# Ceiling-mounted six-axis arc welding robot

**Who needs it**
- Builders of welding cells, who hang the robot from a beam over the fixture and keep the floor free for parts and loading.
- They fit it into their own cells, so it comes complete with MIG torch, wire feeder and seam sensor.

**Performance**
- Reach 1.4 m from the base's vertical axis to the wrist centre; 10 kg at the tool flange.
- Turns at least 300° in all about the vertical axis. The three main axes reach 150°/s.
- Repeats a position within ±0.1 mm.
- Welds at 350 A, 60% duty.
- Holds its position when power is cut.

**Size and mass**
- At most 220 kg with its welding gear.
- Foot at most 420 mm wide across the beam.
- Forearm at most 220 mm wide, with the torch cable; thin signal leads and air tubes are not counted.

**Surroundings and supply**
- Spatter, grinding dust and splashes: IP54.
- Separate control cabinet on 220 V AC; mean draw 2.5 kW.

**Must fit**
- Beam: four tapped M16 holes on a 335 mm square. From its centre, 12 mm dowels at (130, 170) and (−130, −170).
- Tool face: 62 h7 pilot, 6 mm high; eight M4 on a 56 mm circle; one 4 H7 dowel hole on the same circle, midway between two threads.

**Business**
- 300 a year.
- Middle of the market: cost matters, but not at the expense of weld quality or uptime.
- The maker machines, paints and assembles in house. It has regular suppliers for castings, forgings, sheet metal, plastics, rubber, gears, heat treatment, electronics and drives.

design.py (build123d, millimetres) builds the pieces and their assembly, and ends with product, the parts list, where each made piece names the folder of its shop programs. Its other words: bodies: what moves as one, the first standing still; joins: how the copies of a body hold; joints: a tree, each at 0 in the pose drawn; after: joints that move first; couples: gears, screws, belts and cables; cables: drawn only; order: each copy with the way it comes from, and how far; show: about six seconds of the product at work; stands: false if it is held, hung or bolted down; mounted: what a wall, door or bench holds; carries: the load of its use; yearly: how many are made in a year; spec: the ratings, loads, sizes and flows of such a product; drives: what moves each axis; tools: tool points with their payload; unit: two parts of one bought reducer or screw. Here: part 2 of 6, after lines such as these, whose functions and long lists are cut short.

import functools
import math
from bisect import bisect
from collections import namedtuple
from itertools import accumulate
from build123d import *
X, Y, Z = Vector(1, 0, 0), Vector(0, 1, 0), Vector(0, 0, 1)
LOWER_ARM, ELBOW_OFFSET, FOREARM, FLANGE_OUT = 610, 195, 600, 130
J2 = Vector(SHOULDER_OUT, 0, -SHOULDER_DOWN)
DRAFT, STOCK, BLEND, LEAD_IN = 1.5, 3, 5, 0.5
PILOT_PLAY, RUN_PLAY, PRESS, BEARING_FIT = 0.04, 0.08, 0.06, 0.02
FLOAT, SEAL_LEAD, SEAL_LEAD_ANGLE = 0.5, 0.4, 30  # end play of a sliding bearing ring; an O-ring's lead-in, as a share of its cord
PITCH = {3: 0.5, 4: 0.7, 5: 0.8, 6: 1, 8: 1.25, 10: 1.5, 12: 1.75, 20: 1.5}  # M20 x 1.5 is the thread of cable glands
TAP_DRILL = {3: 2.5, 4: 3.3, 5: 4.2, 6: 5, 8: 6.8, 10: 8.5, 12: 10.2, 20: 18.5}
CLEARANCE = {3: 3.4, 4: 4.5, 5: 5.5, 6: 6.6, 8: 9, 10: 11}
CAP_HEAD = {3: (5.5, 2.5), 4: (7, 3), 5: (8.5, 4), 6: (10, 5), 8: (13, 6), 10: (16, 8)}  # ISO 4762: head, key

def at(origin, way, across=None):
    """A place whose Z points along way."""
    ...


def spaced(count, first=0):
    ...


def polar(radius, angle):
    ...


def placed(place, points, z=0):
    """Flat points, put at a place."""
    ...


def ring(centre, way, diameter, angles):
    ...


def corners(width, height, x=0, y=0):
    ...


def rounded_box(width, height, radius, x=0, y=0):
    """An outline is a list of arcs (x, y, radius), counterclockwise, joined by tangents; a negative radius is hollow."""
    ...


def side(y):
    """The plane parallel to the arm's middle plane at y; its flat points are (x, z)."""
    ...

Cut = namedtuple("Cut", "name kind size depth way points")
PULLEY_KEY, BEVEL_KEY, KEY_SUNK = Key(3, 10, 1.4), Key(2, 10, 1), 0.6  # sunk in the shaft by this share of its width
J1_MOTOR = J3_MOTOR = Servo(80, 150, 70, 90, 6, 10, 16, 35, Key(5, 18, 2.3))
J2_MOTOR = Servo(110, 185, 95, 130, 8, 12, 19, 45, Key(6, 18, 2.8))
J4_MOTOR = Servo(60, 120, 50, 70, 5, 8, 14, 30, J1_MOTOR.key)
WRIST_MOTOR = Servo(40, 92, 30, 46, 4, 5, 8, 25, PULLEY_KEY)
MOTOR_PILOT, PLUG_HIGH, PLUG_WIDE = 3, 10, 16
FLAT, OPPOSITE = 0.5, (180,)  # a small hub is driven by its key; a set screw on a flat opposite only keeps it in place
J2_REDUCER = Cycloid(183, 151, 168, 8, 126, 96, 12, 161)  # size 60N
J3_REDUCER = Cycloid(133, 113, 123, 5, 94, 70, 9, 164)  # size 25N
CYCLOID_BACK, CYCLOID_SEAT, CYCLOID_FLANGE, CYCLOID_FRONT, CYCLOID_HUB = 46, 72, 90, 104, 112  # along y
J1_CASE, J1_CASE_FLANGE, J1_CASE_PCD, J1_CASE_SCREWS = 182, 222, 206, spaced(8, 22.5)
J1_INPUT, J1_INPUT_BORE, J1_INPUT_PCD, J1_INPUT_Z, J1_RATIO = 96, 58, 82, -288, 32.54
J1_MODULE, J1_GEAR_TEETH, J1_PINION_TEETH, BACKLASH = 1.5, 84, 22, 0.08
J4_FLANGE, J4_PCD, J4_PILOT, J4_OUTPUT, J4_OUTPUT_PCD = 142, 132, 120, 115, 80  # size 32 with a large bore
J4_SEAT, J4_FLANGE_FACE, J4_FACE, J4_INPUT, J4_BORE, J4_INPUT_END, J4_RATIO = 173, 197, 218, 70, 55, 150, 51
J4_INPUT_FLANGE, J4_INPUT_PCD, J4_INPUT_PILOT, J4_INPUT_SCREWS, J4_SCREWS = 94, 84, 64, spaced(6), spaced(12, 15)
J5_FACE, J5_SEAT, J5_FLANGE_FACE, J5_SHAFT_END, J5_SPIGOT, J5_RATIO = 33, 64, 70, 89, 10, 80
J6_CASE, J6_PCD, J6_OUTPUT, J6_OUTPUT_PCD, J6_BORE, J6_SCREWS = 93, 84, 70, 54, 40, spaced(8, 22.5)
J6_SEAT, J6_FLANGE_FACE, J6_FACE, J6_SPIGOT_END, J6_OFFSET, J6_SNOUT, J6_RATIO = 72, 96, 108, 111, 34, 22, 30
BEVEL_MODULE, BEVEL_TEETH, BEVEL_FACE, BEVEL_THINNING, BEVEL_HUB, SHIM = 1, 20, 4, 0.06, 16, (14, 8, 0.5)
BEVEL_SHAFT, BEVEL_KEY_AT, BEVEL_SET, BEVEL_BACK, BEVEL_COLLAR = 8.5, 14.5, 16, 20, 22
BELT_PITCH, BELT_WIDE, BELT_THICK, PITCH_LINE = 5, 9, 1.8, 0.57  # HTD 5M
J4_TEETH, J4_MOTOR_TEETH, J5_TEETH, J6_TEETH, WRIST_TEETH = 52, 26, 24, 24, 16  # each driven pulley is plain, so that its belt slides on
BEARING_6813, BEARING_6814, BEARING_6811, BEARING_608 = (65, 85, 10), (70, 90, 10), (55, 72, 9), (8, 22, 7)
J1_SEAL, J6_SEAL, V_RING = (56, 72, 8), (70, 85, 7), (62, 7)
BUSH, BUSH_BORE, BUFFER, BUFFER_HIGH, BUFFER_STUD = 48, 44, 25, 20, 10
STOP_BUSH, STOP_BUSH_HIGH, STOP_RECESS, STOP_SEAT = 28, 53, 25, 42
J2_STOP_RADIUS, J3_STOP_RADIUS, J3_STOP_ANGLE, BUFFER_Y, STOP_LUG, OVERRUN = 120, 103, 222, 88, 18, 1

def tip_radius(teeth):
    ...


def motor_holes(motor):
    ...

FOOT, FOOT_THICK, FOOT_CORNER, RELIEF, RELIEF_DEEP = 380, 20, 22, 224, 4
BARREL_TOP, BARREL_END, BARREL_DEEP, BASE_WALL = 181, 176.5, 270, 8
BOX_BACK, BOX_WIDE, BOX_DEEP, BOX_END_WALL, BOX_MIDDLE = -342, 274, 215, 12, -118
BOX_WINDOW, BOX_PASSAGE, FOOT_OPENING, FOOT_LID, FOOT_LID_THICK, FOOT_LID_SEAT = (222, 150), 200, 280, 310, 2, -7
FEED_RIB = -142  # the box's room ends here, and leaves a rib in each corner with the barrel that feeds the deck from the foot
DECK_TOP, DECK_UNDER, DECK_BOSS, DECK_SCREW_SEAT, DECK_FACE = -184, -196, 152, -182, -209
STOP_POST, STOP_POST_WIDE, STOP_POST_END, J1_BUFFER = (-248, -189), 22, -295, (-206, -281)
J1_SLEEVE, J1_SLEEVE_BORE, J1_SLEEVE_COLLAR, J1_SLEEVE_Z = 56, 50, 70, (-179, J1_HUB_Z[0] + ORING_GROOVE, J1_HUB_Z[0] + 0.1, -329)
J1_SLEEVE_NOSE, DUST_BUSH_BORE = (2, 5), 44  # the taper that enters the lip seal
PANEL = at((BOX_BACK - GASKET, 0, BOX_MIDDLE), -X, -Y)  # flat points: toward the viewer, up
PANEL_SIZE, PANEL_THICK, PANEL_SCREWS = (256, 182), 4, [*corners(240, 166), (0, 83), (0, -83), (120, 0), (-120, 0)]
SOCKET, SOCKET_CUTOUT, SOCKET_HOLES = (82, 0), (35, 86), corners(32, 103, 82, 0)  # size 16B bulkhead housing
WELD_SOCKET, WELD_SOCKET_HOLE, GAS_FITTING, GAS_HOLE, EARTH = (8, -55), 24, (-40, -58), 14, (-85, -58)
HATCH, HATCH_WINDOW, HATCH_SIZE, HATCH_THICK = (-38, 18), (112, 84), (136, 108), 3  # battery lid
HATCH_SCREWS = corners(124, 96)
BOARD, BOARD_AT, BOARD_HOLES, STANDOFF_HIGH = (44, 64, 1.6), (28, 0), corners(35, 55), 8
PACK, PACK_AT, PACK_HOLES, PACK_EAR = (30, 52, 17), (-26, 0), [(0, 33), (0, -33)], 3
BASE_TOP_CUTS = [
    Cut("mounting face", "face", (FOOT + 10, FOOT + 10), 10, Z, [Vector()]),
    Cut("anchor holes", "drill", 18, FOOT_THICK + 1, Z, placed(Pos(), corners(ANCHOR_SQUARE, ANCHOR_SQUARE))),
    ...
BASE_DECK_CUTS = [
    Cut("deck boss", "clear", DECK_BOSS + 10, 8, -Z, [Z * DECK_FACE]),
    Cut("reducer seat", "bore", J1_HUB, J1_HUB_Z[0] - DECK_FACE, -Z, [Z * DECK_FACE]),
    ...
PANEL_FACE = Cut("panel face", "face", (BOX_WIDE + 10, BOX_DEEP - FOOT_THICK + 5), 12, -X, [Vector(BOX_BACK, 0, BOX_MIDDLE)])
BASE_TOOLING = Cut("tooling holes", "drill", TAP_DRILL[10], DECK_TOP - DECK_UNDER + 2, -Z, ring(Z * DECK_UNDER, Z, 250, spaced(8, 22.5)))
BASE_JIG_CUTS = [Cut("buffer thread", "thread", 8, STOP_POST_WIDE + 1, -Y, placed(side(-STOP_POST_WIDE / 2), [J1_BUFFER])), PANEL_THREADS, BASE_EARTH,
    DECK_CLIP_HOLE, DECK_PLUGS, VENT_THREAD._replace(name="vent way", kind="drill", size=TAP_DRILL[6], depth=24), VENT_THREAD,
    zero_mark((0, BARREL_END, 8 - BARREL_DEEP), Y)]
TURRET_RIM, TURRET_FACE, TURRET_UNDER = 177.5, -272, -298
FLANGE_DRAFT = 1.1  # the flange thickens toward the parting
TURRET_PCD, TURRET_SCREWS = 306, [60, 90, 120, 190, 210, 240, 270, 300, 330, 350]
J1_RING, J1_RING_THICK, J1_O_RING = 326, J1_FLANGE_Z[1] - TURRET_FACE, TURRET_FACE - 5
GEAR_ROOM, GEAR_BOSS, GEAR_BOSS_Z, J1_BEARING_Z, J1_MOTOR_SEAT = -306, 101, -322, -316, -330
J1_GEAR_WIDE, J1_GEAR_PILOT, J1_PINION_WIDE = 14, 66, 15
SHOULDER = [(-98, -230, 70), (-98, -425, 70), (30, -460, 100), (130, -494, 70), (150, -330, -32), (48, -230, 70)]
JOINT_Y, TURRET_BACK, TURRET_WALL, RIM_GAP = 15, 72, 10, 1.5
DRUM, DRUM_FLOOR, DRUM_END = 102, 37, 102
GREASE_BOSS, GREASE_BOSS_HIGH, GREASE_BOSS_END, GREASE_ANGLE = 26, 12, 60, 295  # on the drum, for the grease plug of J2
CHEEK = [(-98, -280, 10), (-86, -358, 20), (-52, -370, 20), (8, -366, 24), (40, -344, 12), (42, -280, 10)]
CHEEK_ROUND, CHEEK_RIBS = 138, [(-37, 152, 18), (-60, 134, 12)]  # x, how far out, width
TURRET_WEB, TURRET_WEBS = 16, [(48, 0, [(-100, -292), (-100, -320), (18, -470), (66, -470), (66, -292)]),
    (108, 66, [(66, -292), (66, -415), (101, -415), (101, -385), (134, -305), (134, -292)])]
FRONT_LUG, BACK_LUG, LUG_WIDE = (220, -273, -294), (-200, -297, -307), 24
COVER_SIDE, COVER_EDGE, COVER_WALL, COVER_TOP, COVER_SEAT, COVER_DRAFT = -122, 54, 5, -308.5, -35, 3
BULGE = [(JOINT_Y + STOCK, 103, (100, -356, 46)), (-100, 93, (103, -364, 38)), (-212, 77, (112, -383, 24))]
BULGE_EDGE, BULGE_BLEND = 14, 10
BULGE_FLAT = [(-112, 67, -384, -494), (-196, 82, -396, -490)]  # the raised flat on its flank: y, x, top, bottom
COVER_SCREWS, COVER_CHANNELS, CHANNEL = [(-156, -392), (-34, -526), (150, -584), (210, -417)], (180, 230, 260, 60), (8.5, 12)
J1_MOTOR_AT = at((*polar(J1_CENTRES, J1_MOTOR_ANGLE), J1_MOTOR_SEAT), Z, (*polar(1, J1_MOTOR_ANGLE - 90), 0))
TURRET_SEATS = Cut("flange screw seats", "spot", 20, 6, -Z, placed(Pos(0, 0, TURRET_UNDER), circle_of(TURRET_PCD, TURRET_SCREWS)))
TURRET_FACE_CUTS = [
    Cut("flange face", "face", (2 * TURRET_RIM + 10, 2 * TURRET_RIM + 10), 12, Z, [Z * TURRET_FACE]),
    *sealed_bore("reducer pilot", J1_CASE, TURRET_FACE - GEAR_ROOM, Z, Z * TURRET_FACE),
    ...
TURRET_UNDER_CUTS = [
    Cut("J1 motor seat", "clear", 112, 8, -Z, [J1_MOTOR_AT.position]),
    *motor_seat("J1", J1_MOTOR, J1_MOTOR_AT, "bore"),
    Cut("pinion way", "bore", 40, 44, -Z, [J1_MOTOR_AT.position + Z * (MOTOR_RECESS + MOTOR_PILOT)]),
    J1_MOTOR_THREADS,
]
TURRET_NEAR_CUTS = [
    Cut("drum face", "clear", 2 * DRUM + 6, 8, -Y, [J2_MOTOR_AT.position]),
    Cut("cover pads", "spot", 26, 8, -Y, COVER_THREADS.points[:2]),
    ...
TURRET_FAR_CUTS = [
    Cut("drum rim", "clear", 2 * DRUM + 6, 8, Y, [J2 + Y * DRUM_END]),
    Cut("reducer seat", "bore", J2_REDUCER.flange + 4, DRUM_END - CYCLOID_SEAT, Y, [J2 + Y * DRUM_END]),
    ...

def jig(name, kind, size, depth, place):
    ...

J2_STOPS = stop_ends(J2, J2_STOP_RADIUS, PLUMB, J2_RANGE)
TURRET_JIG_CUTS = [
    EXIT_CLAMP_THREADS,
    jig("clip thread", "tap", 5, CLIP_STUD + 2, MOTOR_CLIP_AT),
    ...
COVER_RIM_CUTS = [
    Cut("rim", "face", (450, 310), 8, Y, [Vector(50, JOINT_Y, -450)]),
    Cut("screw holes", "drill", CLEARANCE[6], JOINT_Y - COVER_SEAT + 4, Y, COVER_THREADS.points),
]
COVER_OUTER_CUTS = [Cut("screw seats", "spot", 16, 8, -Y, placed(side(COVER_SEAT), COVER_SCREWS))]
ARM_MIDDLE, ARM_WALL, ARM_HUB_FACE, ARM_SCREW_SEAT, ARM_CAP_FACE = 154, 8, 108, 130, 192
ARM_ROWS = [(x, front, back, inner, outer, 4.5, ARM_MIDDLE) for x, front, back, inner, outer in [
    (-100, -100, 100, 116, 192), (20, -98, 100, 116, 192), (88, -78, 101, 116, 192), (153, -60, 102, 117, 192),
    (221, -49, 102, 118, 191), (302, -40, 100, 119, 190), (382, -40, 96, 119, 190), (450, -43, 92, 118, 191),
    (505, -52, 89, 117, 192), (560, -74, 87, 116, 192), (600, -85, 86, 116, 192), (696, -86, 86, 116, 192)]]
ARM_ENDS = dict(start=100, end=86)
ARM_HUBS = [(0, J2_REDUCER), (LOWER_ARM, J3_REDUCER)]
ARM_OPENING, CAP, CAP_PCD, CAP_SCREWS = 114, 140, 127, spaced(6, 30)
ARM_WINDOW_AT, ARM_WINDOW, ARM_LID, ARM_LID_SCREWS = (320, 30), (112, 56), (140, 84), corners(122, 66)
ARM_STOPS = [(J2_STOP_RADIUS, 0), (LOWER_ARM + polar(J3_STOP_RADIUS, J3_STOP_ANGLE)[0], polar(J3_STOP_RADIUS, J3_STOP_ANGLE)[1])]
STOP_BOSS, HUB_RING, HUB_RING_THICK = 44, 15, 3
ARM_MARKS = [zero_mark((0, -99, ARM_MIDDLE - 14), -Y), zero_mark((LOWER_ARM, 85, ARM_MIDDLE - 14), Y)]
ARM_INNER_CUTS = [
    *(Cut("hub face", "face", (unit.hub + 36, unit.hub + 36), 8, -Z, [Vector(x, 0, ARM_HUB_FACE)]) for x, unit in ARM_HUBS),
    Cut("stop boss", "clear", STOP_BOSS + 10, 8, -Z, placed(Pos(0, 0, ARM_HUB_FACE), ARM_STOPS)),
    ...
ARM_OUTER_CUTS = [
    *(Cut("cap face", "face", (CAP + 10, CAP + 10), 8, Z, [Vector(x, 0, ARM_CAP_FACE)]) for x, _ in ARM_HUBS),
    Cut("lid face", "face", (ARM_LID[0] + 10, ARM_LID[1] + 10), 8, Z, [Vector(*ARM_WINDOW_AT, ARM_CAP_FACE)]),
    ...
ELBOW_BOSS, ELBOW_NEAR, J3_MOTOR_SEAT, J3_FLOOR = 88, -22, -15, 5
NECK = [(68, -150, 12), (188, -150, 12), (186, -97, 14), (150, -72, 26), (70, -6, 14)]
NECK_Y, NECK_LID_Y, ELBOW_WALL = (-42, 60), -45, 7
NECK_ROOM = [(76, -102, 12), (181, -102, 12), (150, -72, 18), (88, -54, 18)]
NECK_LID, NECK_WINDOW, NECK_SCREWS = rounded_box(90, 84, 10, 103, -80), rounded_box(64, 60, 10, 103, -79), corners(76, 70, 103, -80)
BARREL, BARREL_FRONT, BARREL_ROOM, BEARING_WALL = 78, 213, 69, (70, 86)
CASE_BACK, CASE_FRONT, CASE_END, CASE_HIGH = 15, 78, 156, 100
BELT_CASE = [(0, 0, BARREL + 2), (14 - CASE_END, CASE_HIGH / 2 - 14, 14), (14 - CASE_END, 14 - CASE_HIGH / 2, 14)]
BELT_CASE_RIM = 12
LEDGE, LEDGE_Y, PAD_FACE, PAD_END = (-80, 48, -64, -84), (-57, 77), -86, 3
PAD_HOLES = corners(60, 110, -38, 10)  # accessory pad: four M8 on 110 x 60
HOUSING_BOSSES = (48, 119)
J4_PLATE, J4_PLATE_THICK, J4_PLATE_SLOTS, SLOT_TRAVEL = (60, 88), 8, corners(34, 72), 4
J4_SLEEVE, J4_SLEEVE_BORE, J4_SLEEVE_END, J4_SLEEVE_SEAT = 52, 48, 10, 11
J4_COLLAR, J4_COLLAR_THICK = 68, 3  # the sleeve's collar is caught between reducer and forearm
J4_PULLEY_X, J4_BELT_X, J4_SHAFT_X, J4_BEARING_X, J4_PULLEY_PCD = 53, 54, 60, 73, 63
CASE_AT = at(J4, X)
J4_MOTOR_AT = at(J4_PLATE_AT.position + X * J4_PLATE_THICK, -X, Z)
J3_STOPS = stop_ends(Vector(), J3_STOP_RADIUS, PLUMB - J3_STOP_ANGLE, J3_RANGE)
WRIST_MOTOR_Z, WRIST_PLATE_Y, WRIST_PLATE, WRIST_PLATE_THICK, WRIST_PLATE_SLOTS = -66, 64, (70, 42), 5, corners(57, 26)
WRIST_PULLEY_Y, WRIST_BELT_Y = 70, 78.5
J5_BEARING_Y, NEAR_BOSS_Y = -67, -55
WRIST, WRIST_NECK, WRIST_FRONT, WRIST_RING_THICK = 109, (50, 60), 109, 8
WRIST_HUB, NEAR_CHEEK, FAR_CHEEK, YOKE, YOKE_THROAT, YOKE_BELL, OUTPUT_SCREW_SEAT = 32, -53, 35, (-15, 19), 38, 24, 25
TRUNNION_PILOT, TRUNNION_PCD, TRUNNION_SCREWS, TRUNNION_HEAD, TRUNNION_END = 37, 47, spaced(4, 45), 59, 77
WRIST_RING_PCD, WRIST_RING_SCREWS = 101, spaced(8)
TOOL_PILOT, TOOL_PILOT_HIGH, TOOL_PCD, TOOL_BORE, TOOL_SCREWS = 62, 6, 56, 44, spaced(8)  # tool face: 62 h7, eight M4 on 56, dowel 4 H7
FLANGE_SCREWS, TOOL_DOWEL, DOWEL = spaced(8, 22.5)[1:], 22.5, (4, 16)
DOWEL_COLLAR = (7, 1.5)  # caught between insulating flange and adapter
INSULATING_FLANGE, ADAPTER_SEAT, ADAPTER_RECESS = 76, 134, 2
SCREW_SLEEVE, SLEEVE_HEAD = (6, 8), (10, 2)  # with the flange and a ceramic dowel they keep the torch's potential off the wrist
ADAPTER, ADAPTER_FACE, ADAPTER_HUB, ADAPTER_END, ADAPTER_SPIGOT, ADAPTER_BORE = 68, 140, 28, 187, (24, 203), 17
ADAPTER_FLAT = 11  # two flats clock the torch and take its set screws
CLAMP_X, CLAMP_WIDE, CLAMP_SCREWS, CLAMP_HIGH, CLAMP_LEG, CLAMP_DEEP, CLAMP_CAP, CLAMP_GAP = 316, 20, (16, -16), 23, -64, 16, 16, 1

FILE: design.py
HOLDER_NOSE, HOLDER_END = rounded_box(20, 20, 6), CLAMP_X + CLAMP_WIDE / 2 + 2  # the holder's square nose keys the clamp
SENSOR = [(276, -69, 6), (326, -76, 6), (398, -54, 6), (398, -13, 6), (320, -13, 6), (276, -34, 6)]
SENSOR_Y, SENSOR_HOLES, SENSOR_AIR, AIR_FOOT, SENSOR_PLUG = (-60, -CLAMP_DEEP), (-36, -54), (326, -44), -7, (-38, -42)
SPLITTER, SPLITTER_LONG, SPLITTER_BRANCH = 13, 20, 18  # the torch's switch joins the sensor's lead at its plug
SENSOR_CASE_SCREWS = [(290, -46), (388, -26)]
FEEDER_X, FEEDER_Y, FEEDER_Z, DOOR_DEEP, DOOR_BEVEL = (-256, -22), (-100, 45), (-118, -295), 25, 30
FEEDER_LATCHES, FEEDER_HINGES, DOOR_CHEEK = (-224, -48), (-212, -72), (24, 60)  # the door's cheeks lap over the case
FEEDER_CLIP, FEEDER_CLIP_HIGH = (-165, -20), 13  # holds the control lead under the case
BRACKET_X, BRACKET_Y, BRACKET_THICK, BRACKET_HIGH, BRACKET_BEND = (-200, 3), (-68, 90), 4, 24, 4
INSULATORS, INSULATOR, BRACKET_CLIP, CLIP_HIGH = corners(76, 66, -146, -6), 22, (-146, 65), 34
BRACKET_HOLES = [(8, PAD_HOLES), (6, INSULATORS), (5, [BRACKET_CLIP])]
FEEDER_WELD, FEEDER_CONTROL, FEEDER_WIRE, FEEDER_GAS = (8, -184), (-50, -172), (-62, -138), (-62, -274)  # (y, z) on its back

# ---------------------------------------------------------------- turned pieces: where each starts, then (diameter, end) outside and inside
Round = namedtuple("Round", "start outer bore nose", defaults=[(LEAD_IN, LEAD_IN)])
SET_SCREWS = (0, 90)
J1_GEAR_TIP, J1_PINION_TIP = (J1_MODULE * (teeth + 2) for teeth in (J1_GEAR_TEETH, J1_PINION_TEETH))
J1_GEAR_END, J1_PINION_END = J1_INPUT_Z - J1_BEARING_Z, J1_INPUT_Z - J1_MOTOR_SEAT
R_J1_RING = Round(0, [(J1_RING, J1_RING_THICK)], [(J1_CASE, J1_RING_THICK)])
R_J1_GEAR = Round(0, [(J1_GEAR_TIP, J1_GEAR_WIDE), (70, J1_INPUT_Z - GEAR_ROOM), (BEARING_6813[0] + BEARING_FIT, J1_GEAR_END)],
    [(J1_GEAR_PILOT, 4), (J1_INPUT_BORE, J1_GEAR_END)])
R_J1_PINION = Round(MOTOR_PILOT + 1, [(27, J1_PINION_END - J1_PINION_WIDE), (J1_PINION_TIP, J1_PINION_END)], [(J1_MOTOR.shaft, J1_PINION_END)])
R_J1_SLEEVE = Round(-J1_SLEEVE_Z[0], [(J1_SLEEVE + PRESS, -J1_SLEEVE_Z[1]), (J1_SLEEVE_COLLAR, -J1_SLEEVE_Z[2]), (J1_SLEEVE, -J1_SLEEVE_Z[3])],
    [(J1_SLEEVE_BORE, -J1_SLEEVE_Z[3])], J1_SLEEVE_NOSE)
R_STOP_BUSH = Round(0, [(STOP_BUSH - PILOT_PLAY, STOP_BUSH_HIGH)], [(10.5, STOP_SEAT), (CAP_HEAD[10][0] + 1, STOP_BUSH_HIGH)])
J4_SHAFT_FLANGE = J4_INPUT_END - 6
R_J4_SHAFT = Round(J4_SHAFT_X, [(BEARING_6814[0] - PILOT_PLAY, J4_BEARING_X - 1), (BEARING_6814[0] + BEARING_FIT, J4_BEARING_X + BEARING_6814[2]),
    (75, J4_SHAFT_FLANGE), (J4_INPUT_FLANGE, J4_INPUT_END)], [(J4_BORE + 1, J4_INPUT_END - 4), (J4_INPUT_PILOT, J4_INPUT_END)])
R_J4_PULLEY = Round(J4_PULLEY_X, [(2 * tip_radius(J4_TEETH), J4_PULLEY_X + 11), (76, J4_BEARING_X - 2)],
    [(J4_BORE + 1, J4_SHAFT_X), (BEARING_6814[0], J4_BEARING_X - 2)])
R_J4_SLEEVE = Round(J4_SLEEVE_END, [(J4_SLEEVE - 0.4, J4_FACE - J4_SLEEVE_SEAT), (J4_SLEEVE + PRESS, J4_FACE), (J4_COLLAR, J4_FACE + J4_COLLAR_THICK)],
    [(J4_SLEEVE_BORE, J4_FACE + J4_COLLAR_THICK)])
R_J5_PULLEY = Round(WRIST_PULLEY_Y + 0.5, [(20, WRIST_BELT_Y - 0.5), (2 * tip_radius(J5_TEETH), WRIST_BELT_Y + BELT_WIDE + 0.5)],
    [(WRIST_MOTOR.shaft, WRIST_BELT_Y + BELT_WIDE + 0.5)])
PINION_BEARINGS, PINION_SHAFT = (J6_OFFSET + BEVEL_COLLAR, TRUNNION_END - BEARING_608[2]), BEARING_608[0] - BEARING_FIT
# The trunnion slides in its bearing, as the J5 reducer alone places the wrist along the axis
R_TRUNNION = Round(-NEAR_CHEEK - 4, [(TRUNNION_PILOT - PILOT_PLAY, -NEAR_CHEEK), (BEARING_6811[0] - BEARING_FIT, FLOAT - J5_BEARING_Y),
    (TRUNNION_HEAD, TRUNNION_END)], [(BEARING_608[1] + 0.4, PINION_BEARINGS[0] - 1), (BEARING_608[1] - BEARING_FIT / 2, PINION_BEARINGS[0] + BEARING_608[2]),
    (19, PINION_BEARINGS[1]), (BEARING_608[1] - BEARING_FIT / 2, TRUNNION_END)])
R_PINION_SHAFT = Round(J6_OFFSET + BEVEL_SHAFT, [(PINION_SHAFT, J6_OFFSET + BEVEL_BACK + SHIM[2]), (11, PINION_BEARINGS[0]), (PINION_SHAFT, J5_SHAFT_END)], [])
WRIST_END = WRIST_FRONT + WRIST_RING_THICK
R_WRIST_RING = Round(WRIST_FRONT - 3, [(J6_CASE - 2 * RUN_PLAY, WRIST_FRONT), (WRIST, WRIST_END)],
    [(J6_SEAL[1], WRIST_END - 2), (J6_OUTPUT + 4, WRIST_END)])
R_TOOL_FLANGE = Round(J6_FACE, [(J6_SEAL[0], FLANGE_OUT - TOOL_PILOT_HIGH), (TOOL_PILOT - 0.015, FLANGE_OUT)], [(TOOL_BORE, FLANGE_OUT)])
R_INSULATING_FLANGE = Round(FLANGE_OUT - 5, [(INSULATING_FLANGE, ADAPTER_SEAT + ADAPTER_RECESS)],
    [(TOOL_PILOT, FLANGE_OUT), (ADAPTER_BORE, ADAPTER_SEAT), (ADAPTER, ADAPTER_SEAT + ADAPTER_RECESS)])
R_ADAPTER = Round(ADAPTER_SEAT, [(ADAPTER - PILOT_PLAY, ADAPTER_FACE), (ADAPTER_HUB, ADAPTER_END), (ADAPTER_SPIGOT[0] - PILOT_PLAY, ADAPTER_SPIGOT[1])],
    [(ADAPTER_BORE, ADAPTER_SPIGOT[1])])


def flat_ring(diameter, angles, z):
    return ring(Z * z, Z, diameter, angles)


def counterbored(size, diameter, angles, face, seat, end):
    """Holes for cap screws whose heads sink from z = face to z = seat."""
    points = flat_ring(diameter, angles, seat)
    return [Cut("counterbores", "spot", CAP_HEAD[size][0] + 0.5, face - seat + 1, Z, points),
        Cut("screw holes", "drill", CLEARANCE[size], seat - end + 1, Z, points)]


def set_screw_places(diameter, z, angles=SET_SCREWS):
    return [at((*polar(diameter / 2, a), z), Vector(*polar(1, a), 0), Z) for a in angles]


def set_screw_cuts(size, outer, bore, z, angles=SET_SCREWS):
    return [jig("set screw", "thread", size, (outer - bore) / 2 + 1, place) for place in set_screw_places(outer, z, angles)]


J1_RING_CUTS = [
    Cut("turret screws", "thread", 10, J1_RING_THICK + 1, Z, flat_ring(TURRET_PCD, TURRET_SCREWS, J1_RING_THICK)),
    Cut("reducer screws", "thread", 8, J1_RING_THICK + 1, Z, flat_ring(J1_CASE_PCD, J1_CASE_SCREWS, J1_RING_THICK)),
]
J1_GEAR_CUTS = counterbored(5, J1_INPUT_PCD, spaced(6), J1_GEAR_WIDE, J1_GEAR_WIDE - 5.5, 0)
TRUNNION_CUTS = counterbored(4, TRUNNION_PCD, TRUNNION_SCREWS, TRUNNION_END, TRUNNION_END - 4.5, -NEAR_CHEEK)
WRIST_RING_CUTS = [*counterbored(3, WRIST_RING_PCD, WRIST_RING_SCREWS, WRIST_END, WRIST_END - 3.5, WRIST_FRONT),
    Cut("zero mark, in line with the dowel", "spot", 3, 2, Z, flat_ring(WRIST_RING_PCD, [TOOL_DOWEL], WRIST_END - 1))]
TOOL_THREADS = Cut("tool screws", "tap", 4, 9, Z, flat_ring(TOOL_PCD, TOOL_SCREWS, FLANGE_OUT))
# The heads of the flange's screws fill their counterbores, so that a tool's dowel finds only its own hole
TOOL_FLANGE_CUTS = [*counterbored(3, J6_OUTPUT_PCD, FLANGE_SCREWS, FLANGE_OUT, FLANGE_OUT - 3.2, J6_FACE), TOOL_THREADS,
    Cut("dowel hole", "ream", DOWEL[0], 8, Z, flat_ring(TOOL_PCD, [TOOL_DOWEL], FLANGE_OUT))]


def tool_holes(face, back):
    return [Cut("holes for the screws' sleeves", "drill", SCREW_SLEEVE[0] + 0.2, face - back + 1, Z, flat_ring(TOOL_PCD, TOOL_SCREWS, face)),
        Cut("dowel hole", "ream", DOWEL[0], face - back + 1, Z, flat_ring(TOOL_PCD, [TOOL_DOWEL], face))]


INSULATING_FLANGE_CUTS = [*tool_holes(ADAPTER_SEAT, FLANGE_OUT),
    Cut("recess for the dowel's collar", "spot", DOWEL_COLLAR[0] + 0.5, 2, Z, flat_ring(TOOL_PCD, [TOOL_DOWEL], ADAPTER_SEAT - DOWEL_COLLAR[1] - 0.1))]
ADAPTER_CUTS = [*tool_holes(ADAPTER_FACE, ADAPTER_SEAT),
    *(Cut("flat", "clear", rounded_box(*size, 5.2), ADAPTER_SPIGOT[1] - ADAPTER_END, Z, flat_ring(2 * ADAPTER_FLAT - PILOT_PLAY + 12, [a], ADAPTER_END + 1))
        for a, size in zip(SET_SCREWS, ((12, 24), (24, 12))))]
J4_SHAFT_CUTS = [Cut("flange screw holes", "drill", CLEARANCE[4], 7, Z, flat_ring(J4_INPUT_PCD, J4_INPUT_SCREWS, J4_INPUT_END)),
    Cut("pulley screws", "tap", 3, 8, -Z, flat_ring(J4_PULLEY_PCD, J4_INPUT_SCREWS, J4_SHAFT_X))]
J4_PULLEY_HOLES = Cut("screw holes", "drill", CLEARANCE[3], J4_SHAFT_X - J4_PULLEY_X + 1, -Z, flat_ring(J4_PULLEY_PCD, J4_INPUT_SCREWS, J4_PULLEY_X))
J5_PULLEY_SET, J6_PULLEY_SET = WRIST_PULLEY_Y + 4, WRIST_BELT_Y + BELT_WIDE / 2
PULLEY_KEY_AT = J5_SHAFT_END - 1.5 - PULLEY_KEY.long / 2
J5_PULLEY_CUTS = set_screw_cuts(3, R_J5_PULLEY.outer[0][0], WRIST_MOTOR.shaft, J5_PULLEY_SET, OPPOSITE)
# Stock pulleys: teeth, motor, start, hub, place of the set screw.
J4_MOTOR_PULLEY = (J4_MOTOR_TEETH, J4_MOTOR, J4_MOTOR_AT.position.X - J4_BELT_X - BELT_WIDE - 8.5, 26, 18)
WRIST_PULLEY = (WRIST_TEETH, WRIST_MOTOR, WRIST_PULLEY_Y - WRIST_PLATE_Y, 18, WRIST_PULLEY_Y - WRIST_PLATE_Y + 3.7)
PINION_FLATS = [Cut("flat for a set screw", "clear", rounded_box(20, 6.6, 3.2), 2, -X,
    [Vector(FLAT - PINION_SHAFT / 2, 0, z)]) for z in (J6_OFFSET + BEVEL_SET, J6_PULLEY_SET)]


def key_place(shaft, key, z):
    return Pos(shaft / 2 - KEY_SUNK * key.wide, 0, z)


def motor_key(motor):
    return key_place(motor.shaft, motor.key, motor.reach - 6 - motor.key.long / 2)


def key_seat(key, place):
    return Cut(f"key seat {key.wide} wide", "clear", rounded_box(key.wide, key.long, key.wide / 2), key.wide, X, [place.position])


PULLEY_KEY_PLACE, BEVEL_KEY_PLACE = key_place(BEARING_608[0], PULLEY_KEY, PULLEY_KEY_AT), key_place(BEARING_608[0], BEVEL_KEY, BEVEL_KEY_AT)
PINION_KEY_SEATS = [key_seat(BEVEL_KEY, Pos(0, 0, J6_OFFSET) * BEVEL_KEY_PLACE), key_seat(PULLEY_KEY, PULLEY_KEY_PLACE)]

CLAMP_THREADS = Cut("cap screws", "thread", 5, CLAMP_DEEP, Y, [Vector(z, -CLAMP_GAP / 2, CLAMP_WIDE / 2) for z in CLAMP_SCREWS])
CLAMP_CUTS = [CLAMP_THREADS, Cut("sensor screws", "drill", CLEARANCE[5], CLAMP_DEEP, Y, [Vector(z, -CLAMP_GAP / 2, CLAMP_WIDE / 2) for z in SENSOR_HOLES])]
CLAMP_CAP_CUTS = [Cut("screw holes", "drill", CLEARANCE[5], CLAMP_CAP, Y, [Vector(z, CLAMP_CAP, CLAMP_WIDE / 2) for z in CLAMP_SCREWS])]


# ---------------------------------------------------------------- tapped holes in flat pieces
def tapped(name, size, thickness, points):
    return Cut(name, "thread", size, thickness + 1, Z, placed(Pos(), points, thickness))


PANEL_TAPS = [tapped("socket screws", 4, PANEL_THICK, SOCKET_HOLES),
    tapped("lid screws", 4, PANEL_THICK, [(x + HATCH[0], y + HATCH[1]) for x, y in HATCH_SCREWS]), tapped("earth screw", 4, PANEL_THICK, [EARTH])]
STANDOFF_HOLES = [(x + BOARD_AT[0], y + BOARD_AT[1]) for x, y in BOARD_HOLES]
HATCH_TAPS = [tapped("battery pack screws", 3, HATCH_THICK, [(x + PACK_AT[0], y + PACK_AT[1]) for x, y in PACK_HOLES]),
    Cut("standoff holes", "drill", 4.2, HATCH_THICK + 1, Z, placed(Pos(), STANDOFF_HOLES, HATCH_THICK))]
J4_PLATE_TAPS = [tapped("motor screws", 5, J4_PLATE_THICK, motor_holes(J4_MOTOR))]
WRIST_PLATE_TAPS = [tapped("motor screws", 4, WRIST_PLATE_THICK, motor_holes(WRIST_MOTOR))]


# ================================================================ modelling helpers
def tangents(arcs, inset=0):
    """For each arc of an outline: its centre, its radius, and the angles of the normals where it begins and ends."""
    arcs = [(Vector(x, y), r - inset) for x, y, r in arcs]
    normals = [math.atan2((b - a).Y, (b - a).X) - math.acos((r - s) / (b - a).length) for (a, r), (b, s) in zip(arcs, arcs[1:] + arcs[:1])]
    return [(centre, r, normals[k - 1], normals[k]) for k, (centre, r) in enumerate(arcs)]


def outline(arcs, inset=0):
    """The face inside an outline."""
    bends = []
    for centre, r, begin, end in tangents(arcs, inset):
        turn = (end - begin) % math.tau if r > 0 else -((begin - end) % math.tau)
        bends.append([centre + Vector(math.cos(begin + turn * t), math.sin(begin + turn * t)) * r for t in (0, 0.5, 1)])
    pairs = zip(bends, bends[1:] + bends[:1])
    return Face(Wire([e for a, b in pairs for e in (Edge.make_three_point_arc(*a), Edge.make_line(a[2], b[0]))]))


def disc(diameter, x=0, y=0):
    return Face(Wire.make_circle(diameter / 2, Plane((x, y, 0))))


def polygon(points):
    return Face(Wire.make_polygon([Vector(*p) for p in points]))


def half_section(points):
    """(diameter, z) points as a face to revolve about Z."""
    return polygon([(d / 2, 0, z) for d, z in points])


def turned(points, place=Location()):
    return place * Solid.revolve(half_section(points), 360, Axis.Z)


def rod(diameter, start, end, place=Location()):
    return place * Solid.make_cylinder(diameter / 2, abs(end - start), Plane((0, 0, min(start, end))))


def block(x, y, z):
    return Solid.make_box(*(abs(b - a) for a, b in (x, y, z)), Plane((min(x), min(y), min(z))))


def prism(face, start, end, place=Location()):
    return place * Solid.extrude(Pos(0, 0, start) * face, Z * (end - start))


def drafted(face, start, end, edge=0, draft=DRAFT):
    """A flat face drawn from z = start to z = end with draft, its far edge rounded."""
    with BuildPart() as part:
        extrude(face if face.normal_at().Z > 0 else -face, abs(end - start), taper=draft)
        if edge:
            fillet(part.edges().group_by(Axis.Z)[-1], edge)
    solid = part.part.solid()
    return Pos(0, 0, start) * (solid if end > start else solid.mirror(Plane.XY))


def slab(face, near, far, edge=0, parting=0, draft=DRAFT):
    """A side outline drawn from the parting to y = near and y = far."""
    first, *rest = [drafted(face, -parting, -y, edge, draft) for y in (near, far) if y != parting]
    return side(0) * (first.fuse(*rest) if rest else first)


def cutter(cut):
    d, deep = cut.size, cut.depth
    if cut.kind == "face":
        return prism(polygon(corners(*d)), 0, deep)
    if cut.kind in ("spot", "clear"):
        return prism(outline(d) if isinstance(d, list) else disc(d), 0, deep)
    if cut.kind == "bore":
        return turned([(0, 0.5), (d + 2 * LEAD_IN, 0.5), (d + 2 * LEAD_IN, 0), (d, -LEAD_IN), (d, -deep), (0, -deep)])
    if cut.kind == "mouth":
        return turned([(0, 0.5), (d + 2 * LEAD_IN, 0.5), (d + 2 * LEAD_IN, 0), (d - 2 * LEAD_IN, -2 * LEAD_IN), (0, -2 * LEAD_IN)])
    if cut.kind == "cone":
        long = deep / math.tan(math.radians(SEAL_LEAD_ANGLE))
        return turned([(0, 0.2), (d + 2 * deep, 0.2), (d + 2 * deep, 0), (d - 2 * deep, -2 * long), (0, -2 * long)])
    if cut.kind == "tap":
        floor = -deep - 3 * PITCH[d]
        return turned([(0, 2), (d, 2), (d, -deep), (TAP_DRILL[d], -deep), (TAP_DRILL[d], floor), (0, floor)])
    return rod(d, -deep, 2)


def machine(*cuts):
    """Takes machined features off the part that is being built."""
    for cut in cuts:
        tool = cutter(cut)
        add([at(p, cut.way) * tool for p in cut.points], mode=Mode.SUBTRACT)


def blend(part, radius=BLEND):
    """Rounds the junction of what was added last."""
    fillet(part.edges(Select.NEW), radius)


def holes(diameter, points, start, end):
    add([rod(diameter, start, end, Pos(x, y)) for x, y in points], mode=Mode.SUBTRACT)


def close(a, b, within=0.05):
    return abs(a - b) < within


def section(x, y0, y1, z0, z1, n, mid, slope):
    """The outline across X at x: y0 to y1 wide at height mid, z0 to z1 high; n is its fullness, slope its draft from mid."""
    y, half, edges = (y0 + y1) / 2, (y1 - y0) / 2, []
    for high in (z1 - mid, z0 - mid):
        lean = min(slope * abs(high), 0.6 * half)
        turns = [k * math.pi / 400 for k in range(401)]
        rise = [abs(math.sin(t)) ** (2 / n) if 0 < k < 400 else 0 for k, t in enumerate(turns)]
        fine = [Vector(x, y + (half - lean * r) * math.copysign(abs(math.cos(t)) ** (2 / n), math.cos(t)), mid + high * r) for t, r in zip(turns, rise)]
        run = [0, *accumulate((b - a).length for a, b in zip(fine, fine[1:]))]
        spots = [(bisect(run, s := run[-1] * k / 12) - 1, s) for k in range(1, 12)]
        points = [fine[0], *(fine[i] + (fine[i + 1] - fine[i]) * ((s - run[i]) / (run[i + 1] - run[i])) for i, s in spots), fine[-1]]
        ways = [Vector(0, -lean, way * high).normalized() * (run[-1] / 12) for way in (1, -1)]
        edges.append(Edge.make_spline(points, ways, parameters=list(range(13)), scale=False))
    return Wire(edges)


def barrel_end(row, depth):
    """Rows that close an end as a barrel about Z."""
    x, y0, y1, z0, z1, n, mid = row
    y, out = (y0 + y1) / 2, []
    for f in (0.12, 0.2, 0.3, 0.4, 0.5, 0.6, 0.7, 0.8, 0.87, 0.93, 0.97, 0.99, 1):
        fz = 1 - (1 - f) ** 4 * 1.3
        out.append((x + depth * (1 - math.sqrt(1 - f * f)), y + (y0 - y) * f, y + (y1 - y) * f, mid + (z0 - mid) * fz, mid + (z1 - mid) * fz, n, mid))
    return out


def even(rows):
    """Rows at even steps, on curves that pass through the given ones and never overshoot them."""
    steps = [math.hypot(b[0] - a[0], max(abs(v - u) for u, v in zip(a[1:5], b[1:5]))) for a, b in zip(rows, rows[1:])]
    rates = [[(v - u) / h for u, v in zip(a, b)] for a, b, h in zip(rows, rows[1:], steps)]
    slopes = [rates[0], *([2 * p * q / (p + q) if p * q > 0 else 0 for p, q in zip(a, b)] for a, b in zip(rates, rates[1:])), rates[-1]]
    out, count = [], min(max(round(sum(steps) / 15), 20), 40)
    for i in range(count):
        s, k = i * sum(steps) / (count - 1), 0
        while k < len(steps) - 1 and s > steps[k]:
            s, k = s - steps[k], k + 1
        t, h = s / steps[k], steps[k]
        out.append([(1 + 2 * t) * (1 - t) ** 2 * a + t * (1 - t) ** 2 * h * p + t * t * (3 - 2 * t) * b + t * t * (t - 1) * h * q for a, b, p,
            q in zip(rows[k], rows[k + 1], slopes[k], slopes[k + 1])])
    return out

def flowing(rows, wall=0, start=None, end=None):
    """A smooth solid along X through rows (x, y0, y1, z0, z1, n, mid), or with wall the room inside it. start, end: the depth of a barrel end."""
    if wall:
        near = [(rows[max(k - 1, 0)], rows[min(k + 1, len(rows) - 1)]) for k in range(len(rows))]
        rows = [(r[0], *(r[i] + wall * math.hypot(1, (b[i] - a[i]) / (b[0] - a[0])) * (1 if i % 2 else -1) for i in range(1, 5)), *r[5:]) for r,
            (a, b) in zip(rows, near)]
    if start:
        rows = barrel_end((rows[0][0] + wall, *rows[0][1:]), start - wall) + rows[1:]
    if end:
        rows = rows[:-1] + barrel_end((rows[-1][0] - wall, *rows[-1][1:]), wall - end)[::-1]
    rows = even(rows)
    near = [(rows[max(k - 1, 0)], rows[min(k + 1, len(rows) - 1)]) for k in range(len(rows))]
    steep = [min(math.hypot(1, max(abs(b[1] - a[1]), abs(b[2] - a[2])) / (b[0] - a[0])), 4) for a, b in near]
    return Solid.make_loft([section(*r, math.tan(math.radians(DRAFT)) * s) for r, s in zip(rows, steep)])


# ================================================================ castings
# Each casting is drawn as poured, with its machining stock; its piece is that less the machined features.
@functools.cache
def base_body():
    box_back = BOX_BACK - 2 * STOCK
    with BuildPart() as part:
        add(drafted(outline(rounded_box(FOOT, FOOT, FOOT_CORNER)), -FOOT_THICK, STOCK))
        for turn in (0, 90):
            relief = polygon([(-RELIEF / 2, 0, -RELIEF_DEEP), (RELIEF / 2, 0, -RELIEF_DEEP), (RELIEF / 2 + 4, 0, 4), (-RELIEF / 2 - 4, 0, 4)])
            extrude(Rot(0, 0, turn) * relief, FOOT, both=True, mode=Mode.SUBTRACT)
        add(turned([(0, -FOOT_THICK), (2 * BARREL_TOP + 10, -FOOT_THICK), (2 * BARREL_TOP, -FOOT_THICK - 5), (2 * BARREL_END, -BARREL_DEEP),
            (0, -BARREL_DEEP)]))
        add(drafted(outline(rounded_box(250, BOX_WIDE, 10, box_back + 125)), -FOOT_THICK, -BOX_DEEP, 6, 1))
        blend(part)
        # Rib and post of the J1 stop
        post = sum(STOP_POST) / 2
        add(drafted(outline(rounded_box(STOP_POST[1] - STOP_POST[0] + 2, STOP_POST_WIDE + 2.4, 6, post)), 2 - BOX_DEEP, STOP_POST_END, 3, 1))
        blend(part)
        add(drafted(outline(rounded_box(60, STOP_POST_WIDE - 4, 4, STOP_POST[1] + 2)), 2 - BOX_DEEP, 2 - BARREL_DEEP, 0, 1))
        # Well of the reducer, round the deck boss
        mouth = 2 * (BARREL_END - BASE_WALL)
        well = [(0, -BARREL_DEEP - 1), (mouth, -BARREL_DEEP - 1), (mouth - 3, DECK_UNDER - 6), (mouth - 15, DECK_UNDER), (DECK_BOSS + 10, DECK_UNDER),
                (DECK_BOSS + 1, DECK_UNDER - 4), (DECK_BOSS, DECK_FACE - STOCK), (0, DECK_FACE - STOCK)]
        add(turned(well), mode=Mode.SUBTRACT)
    return part.part


@functools.cache
def base_room():
    """Inside of barrel and box, with the openings in foot, deck and back. All."""
    top, end = 2 * (BARREL_TOP - BASE_WALL), 2 * (BARREL_END - BASE_WALL)
    barrel = [(0, 0), (FOOT_OPENING, 0), (FOOT_OPENING, -FOOT_THICK), (top - 24, -FOOT_THICK), (top, -FOOT_THICK - 12), (end + 3, DECK_TOP + 8),
        (end - 13, DECK_TOP), (DECK_BOSS + 6, DECK_TOP),
              (DECK_BOSS - 6, DECK_SCREW_SEAT + 2), (J1_SLEEVE - 6, DECK_SCREW_SEAT + 2), (J1_SLEEVE - 6, DECK_FACE - STOCK - 1), (0, DECK_FACE - STOCK - 1)]
    inner = BOX_BACK + BOX_END_WALL
    with BuildPart() as part:
        add(drafted(outline(rounded_box(FEED_RIB - inner, BOX_WIDE - 2 * BASE_WALL, 6, (FEED_RIB + inner) / 2)), -FOOT_THICK - BASE_WALL,
            BASE_WALL - BOX_DEEP, 4, 1))
        add(turned([(0, 0), (2 * BARREL_TOP, 0), (2 * BARREL_END, -BARREL_DEEP), (0, -BARREL_DEEP)]), mode=Mode.SUBTRACT)
        add(prism(outline(rounded_box(BOX_PASSAGE, 130, 20, 0, -105)), -220, -100, at((0, 0, 0), X)))
        add(prism(outline(rounded_box(*BOX_WINDOW, 12)), -BOX_END_WALL - 4, 8, PANEL))
        add(turned(barrel))
    return part.part


def make_base():
    with BuildPart() as part:
        add(base_body())
        add(base_room(), mode=Mode.SUBTRACT)
        machine(BASE_TOOLING, *BASE_TOP_CUTS, *BASE_DECK_CUTS, PANEL_FACE, *BASE_JIG_CUTS)
    return part.part


def teardrop(radius, tip, inset=0):
    return outline([(J2.X, J2.Z, radius), tip], inset)


def turret_roof(z, draft=0):
    """All that lies above z, where that is taken at the cover's rim."""
    return Pos(0, JOINT_Y, z) * Rot(draft, 0, 0) * block((-400, 400), (-400, 400), (0, 300))


def stop_lug(centre, radius, angle, turn, foot, draft=1.1):
    """The cast rib behind a buffer, drawn along y from foot."""
    rib = outline(rounded_box(2 * BUFFER, STOP_LUG, 4, radius - BUFFER / 2 + 1.5, turn * (BUFFER_HIGH + STOP_LUG / 2)),
        (foot - BUFFER_Y) * math.tan(math.radians(draft)))
    return slab(Pos(centre.X, centre.Z) * Rot(0, 0, angle) * rib, foot, DRUM_END - 1, 0, foot, draft)


@functools.cache
def turret_casting():
    rim, swell, top = JOINT_Y + RIM_GAP, TURRET_RIM * math.tan(math.radians(FLANGE_DRAFT)), TURRET_FACE + 2
    root = BULGE[0][1] - 4, (*BULGE[0][2][:2], BULGE[0][2][2] - 3)
    drum = at(J2, Y)
    with BuildPart() as part:
        # Far half of the shoulder: a wall with a rim, open toward the cover
        add(slab(outline(SHOULDER), rim, TURRET_BACK, 16, rim))
        add(slab(teardrop(*root), rim, TURRET_BACK - 2, 14, rim))
        blend(part, 3)
        add(slab(outline(SHOULDER, TURRET_WALL), rim - 1, TURRET_BACK - TURRET_WALL, 6, rim - 1), mode=Mode.SUBTRACT)
        add(slab(teardrop(*root, TURRET_WALL), rim - 1, TURRET_BACK - TURRET_WALL - 2, 5, rim - 1), mode=Mode.SUBTRACT)
        add(turned([(0, JOINT_Y - STOCK), (2 * DRUM + 1, JOINT_Y - STOCK), (2 * DRUM - 4, DRUM_END + STOCK), (0, DRUM_END + STOCK)], drum))
        for x, z in COVER_SCREWS[:2]:
            add(slab(disc(22, x, z), JOINT_Y - STOCK, TURRET_BACK - 14, 0, JOINT_Y - STOCK))
        add([stop_lug(*stop, rim + 2) for stop in J2_STOPS])
        boss = Pos(J2.X, J2.Z) * Rot(0, 0, GREASE_ANGLE) * outline(rounded_box(2 * GREASE_BOSS_HIGH, GREASE_BOSS, 5, DRUM))
        add(slab(boss, rim + 2, GREASE_BOSS_END, 3, rim + 2))
        # Near cheek, between the flange screws and the cover
        cheek = Pos(0, 0, TURRET_UNDER + 4)
        bulge = turned([(2 * CHEEK_ROUND - 18, 0), (2 * CHEEK_ROUND, 0), (2 * CHEEK_ROUND, -110), (2 * CHEEK_ROUND - 18, -110)], cheek)
        flat = block((-120, 120), (COVER_SIDE, COVER_SIDE + TURRET_WALL), (-400, TURRET_UNDER + 4)) - rod(2 * CHEEK_ROUND - 10, -410, -280)
        rib, low_rib = (prism(outline(rounded_box(wide, 30, wide / 3, x, 15 - out)), -110, 0, cheek) - rod(2 * CHEEK_ROUND - 10, -410, -280)
            for x, out, wide in CHEEK_RIBS)
        cheek_outline = slab(outline(CHEEK), -CHEEK_RIBS[0][1] - 2, COVER_SIDE + TURRET_WALL, 0, COVER_SIDE + TURRET_WALL, FLANGE_DRAFT)
        add((bulge + flat + rib) & cheek_outline)
        add(turret_roof(TURRET_UNDER + 3), mode=Mode.SUBTRACT)
        # Flange with the gear housing under it
        flange = outline(rounded_box(3 * TURRET_RIM, top - TURRET_UNDER + 2 * swell, 5, 0, (top + TURRET_UNDER) / 2))
        add(rod(2 * TURRET_RIM, TURRET_UNDER - 10, top + 10) & slab(flange, -TURRET_RIM - 1, TURRET_RIM + 1, 0, 0, FLANGE_DRAFT))
        blend(part)
        add(turned([(0, TURRET_UNDER + 2), (2 * GEAR_BOSS + 22, TURRET_UNDER + 2), (2 * GEAR_BOSS, TURRET_UNDER - 9), (2 * GEAR_BOSS, GEAR_BOSS_Z + 6),
            (2 * GEAR_BOSS - 12, GEAR_BOSS_Z), (0, GEAR_BOSS_Z - 7)]))
        add(prism(outline(rounded_box(J1_MOTOR.frame + 2, J1_MOTOR.frame + 2, 8)), -STOCK, TURRET_UNDER - J1_MOTOR_SEAT, J1_MOTOR_AT))
        add(low_rib & cheek_outline)
        for x, thickest, points in TURRET_WEBS:
            near, far = min(points)[0], max(points)[0]
            add(slab(outline(rounded_box(TURRET_WEB, 220, 5, x, -380)), near, far, 0, thickest) & prism(polygon(points), x - 20, x + 20, at((0, 0, 0), X)))
        for x, upper, lower in (FRONT_LUG, BACK_LUG):
            lug = outline(rounded_box(50, upper - lower, 4, x - math.copysign(25, x), (upper + lower) / 2))
            add(slab(lug, -LUG_WIDE / 2, LUG_WIDE / 2))
        # Cored rooms of the two reducers
        add(turned([(0, top + 10), (J1_CASE - 6, top + 10), (J1_CASE - 6, GEAR_ROOM + STOCK), (J1_SLEEVE - 2, GEAR_ROOM + STOCK), (J1_SLEEVE - 2, -340),
            (0, -340)]), mode=Mode.SUBTRACT)
        add(cycloid_room(J2_REDUCER, J2_MOTOR, JOINT_Y - STOCK - 1, DRUM_FLOOR, drum), mode=Mode.SUBTRACT)
    return part.part


def cycloid_room(unit, motor, start, floor, place):
    """The stepped well of a coaxial reducer, as the mould leaves it."""
    return turned([(0, start), (motor.pilot - 8, start), (motor.pilot - 5, floor), (unit.pilot - 8, floor), (unit.pilot - 6, CYCLOID_SEAT + STOCK),
        (unit.flange - 4, CYCLOID_SEAT + STOCK),
                   (unit.flange - 2, DRUM_END + STOCK + 1), (0, DRUM_END + STOCK + 1)], place)


def make_turret():
    with BuildPart() as part:
        add(turret_casting())
        machine(TURRET_SEATS, *TURRET_FACE_CUTS, *TURRET_UNDER_CUTS, *TURRET_NEAR_CUTS, *TURRET_FAR_CUTS, *TURRET_JIG_CUTS)
    return part.part


@functools.cache
def cover_skin(inset=0):
    """The shoulder cover as one solid, or with inset the room in it."""
    rim = JOINT_Y + STOCK + bool(inset)
    levels = [rim, *(y for y, _, _ in BULGE[1:-1]), BULGE[-1][0] + inset]
    with BuildPart() as bulge:
        loft([side(y) * teardrop(radius, tip, inset) for y, (_, radius, tip) in zip(levels, BULGE)])
        fillet(bulge.edges().group_by(Axis.Y)[0], BULGE_EDGE - inset)
    with BuildPart() as part:
        add(slab(outline(SHOULDER, inset), COVER_SIDE + inset, rim, COVER_EDGE - inset, rim, COVER_DRAFT))
        add(bulge.part)
        blend(part, BULGE_BLEND + inset)
    return part.part


def screw_channels(start, near=0, far=0):
    """The grooves that run from the cover's screws to its outer end, or with near and far the metal round them."""
    ends = [(start, CHANNEL[0] + near), (BULGE[-1][0] - 2, CHANNEL[1] + far)]
    return [Solid.make_loft([side(y) * Pos(*p) * Rot(0, 0, a) * outline([(0, 0, r), (30, 0, r + 3)]).outer_wire() for y, r in ends], True) for p,
        a in zip(COVER_SCREWS, COVER_CHANNELS)]


def bulge_flat(inset=0):
    """The sections of the raised flat on the bulge, or with inset those of the recess behind it."""
    (y0, x0, *_), (y1, x1, *_) = BULGE_FLAT
    back = inset * (1 + (x1 - x0) / (y1 - y0))
    return [side(y + inset) * outline(rounded_box(24, top - bottom - 2 * inset, 4, x + 12 + back, (top + bottom) / 2)) for y, x, top, bottom in BULGE_FLAT]


@functools.cache
def cover_body():
    with BuildPart() as part:
        add(cover_skin())
        loft(bulge_flat())
        add([*screw_channels(COVER_SEAT - 2), turret_roof(COVER_TOP, 1)], mode=Mode.SUBTRACT)
    return part.part


@functools.cache
def cover_room():
    """Inside of the cover, and the notch round the turret's cheek."""
    with BuildPart() as part:
        add(cover_skin(COVER_WALL))
        loft(bulge_flat(COVER_WALL))  # keeps the wall even behind the flat
        add(screw_channels(JOINT_Y + STOCK + 2, 2, 4.5), mode=Mode.SUBTRACT)
        add(prism(outline(CHEEK, -RIM_GAP), -COVER_SIDE - 2 * TURRET_WALL, 2 - COVER_SIDE, side(0)))
        add(turret_roof(COVER_TOP, 1), mode=Mode.SUBTRACT)
    return part.part


def make_shoulder_cover():
    with BuildPart() as part:
        add(cover_body())
        add(cover_room(), mode=Mode.SUBTRACT)
        machine(*COVER_RIM_CUTS, *COVER_OUTER_CUTS)
    return part.part


@functools.cache
def arm_body():
    with BuildPart() as part:
        add(flowing(ARM_ROWS, **ARM_ENDS))
        for x, unit in ARM_HUBS:
            add(drafted(disc(unit.hub + 20, x), ARM_MIDDLE - 10, ARM_HUB_FACE - STOCK, 0, 3))
            blend(part)
            add(drafted(disc(CAP + 6, x), ARM_MIDDLE + 10, ARM_CAP_FACE + STOCK, 0, 3))
        add(drafted(outline(rounded_box(ARM_LID[0] + 4, ARM_LID[1] + 4, 16, *ARM_WINDOW_AT)), ARM_MIDDLE + 16, ARM_CAP_FACE + STOCK, 0, 3))
        for x, y in ARM_STOPS:
            add(turned([(0, ARM_HUB_FACE - STOCK), (STOP_BOSS, ARM_HUB_FACE - STOCK), (STOP_BOSS + 3, ARM_MIDDLE), (STOP_BOSS - 1, ARM_MIDDLE + 8),
                (STOP_BOSS / 2, ARM_MIDDLE + 14), (0, ARM_MIDDLE + 15)], Pos(x, y)))
    return part.part


@functools.cache
def arm_room():
    """Inside of the lower arm, with the openings under its caps and lid. All."""
    with BuildPart() as part:
        add(flowing(ARM_ROWS, ARM_WALL, **ARM_ENDS))
        for x, unit in ARM_HUBS:
            add(drafted(disc(unit.hub + 16, x), ARM_HUB_FACE, ARM_SCREW_SEAT + 2, 0, 10), mode=Mode.SUBTRACT)
            add(drafted(disc(CAP + 4, x), ARM_CAP_FACE, ARM_CAP_FACE - 15, 0, 10), mode=Mode.SUBTRACT)
        add(drafted(outline(rounded_box(ARM_LID[0] + 2, ARM_LID[1] + 2, 16, *ARM_WINDOW_AT)), ARM_CAP_FACE, ARM_CAP_FACE - 15, 0, 10), mode=Mode.SUBTRACT)
        add([drafted(disc(STOP_BOSS + 5, x, y), ARM_HUB_FACE, ARM_HUB_FACE + STOP_RECESS + 29, 0, 5) for x, y in ARM_STOPS], mode=Mode.SUBTRACT)
        add([rod(ARM_OPENING, ARM_MIDDLE, ARM_CAP_FACE + STOCK + 1, Pos(x, 0)) for x, _ in ARM_HUBS])
        add(prism(outline(rounded_box(*ARM_WINDOW, 20, *ARM_WINDOW_AT)), ARM_MIDDLE, ARM_CAP_FACE + STOCK + 1))
    return part.part


def make_lower_arm():
    with BuildPart() as part:
        add(arm_body())
        add(arm_room(), mode=Mode.SUBTRACT)
        machine(*ARM_INNER_CUTS, *ARM_OUTER_CUTS, *ARM_MARKS)
    return part.part


def wedge(x, y, z, near=0):
    """A block drawn along y from the parting, with draft."""
    return slab(outline(rounded_box(x[1] - x[0], z[1] - z[0], 5, sum(x) / 2, sum(z) / 2)), *y, near)


@functools.cache
def elbow_body():
    j3 = at((0, 0, 0), Y)
    slope = math.tan(math.radians(DRAFT))
    with BuildPart() as part:
        add(slab(disc(2 * ELBOW_BOSS), ELBOW_NEAR, 0, 8))
        add(slab(disc(2 * ELBOW_BOSS), 0, DRUM_END + STOCK))
        add(slab(outline(NECK), *NECK_Y, 5))
        blend(part)
        add(slab(outline(NECK_LID), NECK_LID_Y - STOCK, NECK_Y[0] + 6, 0, NECK_Y[0] + 6))
        # Accessory pad under the boss
        add(wedge(LEDGE[:2], LEDGE_Y, (LEDGE[3], LEDGE[2] + 6)))
        blend(part, 3)
        add(wedge((LEDGE[0] + 1, PAD_END), (LEDGE_Y[0] + 1, LEDGE_Y[1] - 1), (PAD_FACE - 4, LEDGE[2])))
        add([stop_lug(*stop, 0) for stop in J3_STOPS])
        # Barrel of J4 and its belt case
        add(turned([(0, CASE_FRONT - 8), (2 * BARREL, CASE_FRONT - 8), (2 * BARREL, BARREL_FRONT + 2), (0, BARREL_FRONT + 2 + BARREL * 2 * slope)], CASE_AT))
        blend(part)
        case = wedge((CASE_BACK - 6, CASE_FRONT + 6), (-CASE_END - 5, BARREL + 5), (-ELBOW_OFFSET - 100, -ELBOW_OFFSET + 100))
        add(prism(outline(BELT_CASE), 0, 100, CASE_AT) & case)
        for x in HOUSING_BOSSES:
            add(slab(outline(rounded_box(18, 30, 6, x, -ELBOW_OFFSET - BARREL + 13)), -52, 52, 3))
        add(cycloid_room(J3_REDUCER, J3_MOTOR, ELBOW_NEAR - 1, CYCLOID_BACK - 8, j3) - rod(200, ELBOW_NEAR - 2, 0, j3), mode=Mode.SUBTRACT)
        add(turned([(0, ELBOW_NEAR - 1), (J3_MOTOR.pilot - 5, ELBOW_NEAR - 1), (J3_MOTOR.pilot - 7, 0.5), (0, 0.5)], j3), mode=Mode.SUBTRACT)
    return part.part


@functools.cache
def elbow_room():
    """Inside of neck, barrel and belt case. All."""
    barrel = [(0, BEARING_WALL[0] - 1), (BEARING_6814[1] - 9, BEARING_WALL[0] - 1), (BEARING_6814[1] - 9, BEARING_WALL[1]),
        (2 * BARREL_ROOM - 10, BEARING_WALL[1]),
              (2 * BARREL_ROOM, BEARING_WALL[1] + 5), (2 * BARREL_ROOM, J4_SEAT - 28), (J4_PILOT - 6, J4_SEAT - 19), (J4_PILOT - 6, J4_SEAT + STOCK),
              (J4_FLANGE - 4, J4_SEAT + STOCK), (J4_FLANGE - 4, BARREL_FRONT + 10), (0, BARREL_FRONT + 10)]
    with BuildPart() as part:
        add(slab(outline(NECK_ROOM), NECK_Y[0] + ELBOW_WALL + 3, NECK_Y[1] - ELBOW_WALL, 4))
        add(prism(outline(NECK_WINDOW), 0, STOCK + 1 - NECK_LID_Y, side(0)))
        add(prism(outline(rounded_box(44, 56, 10, 120)), -140, -100))
        add(turned(barrel, CASE_AT))
        add(prism(outline(BELT_CASE, BELT_CASE_RIM), CASE_BACK - 8, CASE_FRONT - 11, CASE_AT))
        add(rod(2 * BARREL_ROOM - 4, CASE_BACK, BEARING_WALL[0], CASE_AT))
    return part.part


@functools.cache
def elbow_grease_room():
    wide = 2 * (ELBOW_BOSS - 11)
    return turned([(0, J3_FLOOR), (wide - 10, J3_FLOOR), (wide, J3_FLOOR + 5), (wide, CYCLOID_BACK - 10), (J3_REDUCER.pilot - 7, CYCLOID_BACK + 6),
        (0, CYCLOID_BACK + 6)], at((0, 0, 0), Y))
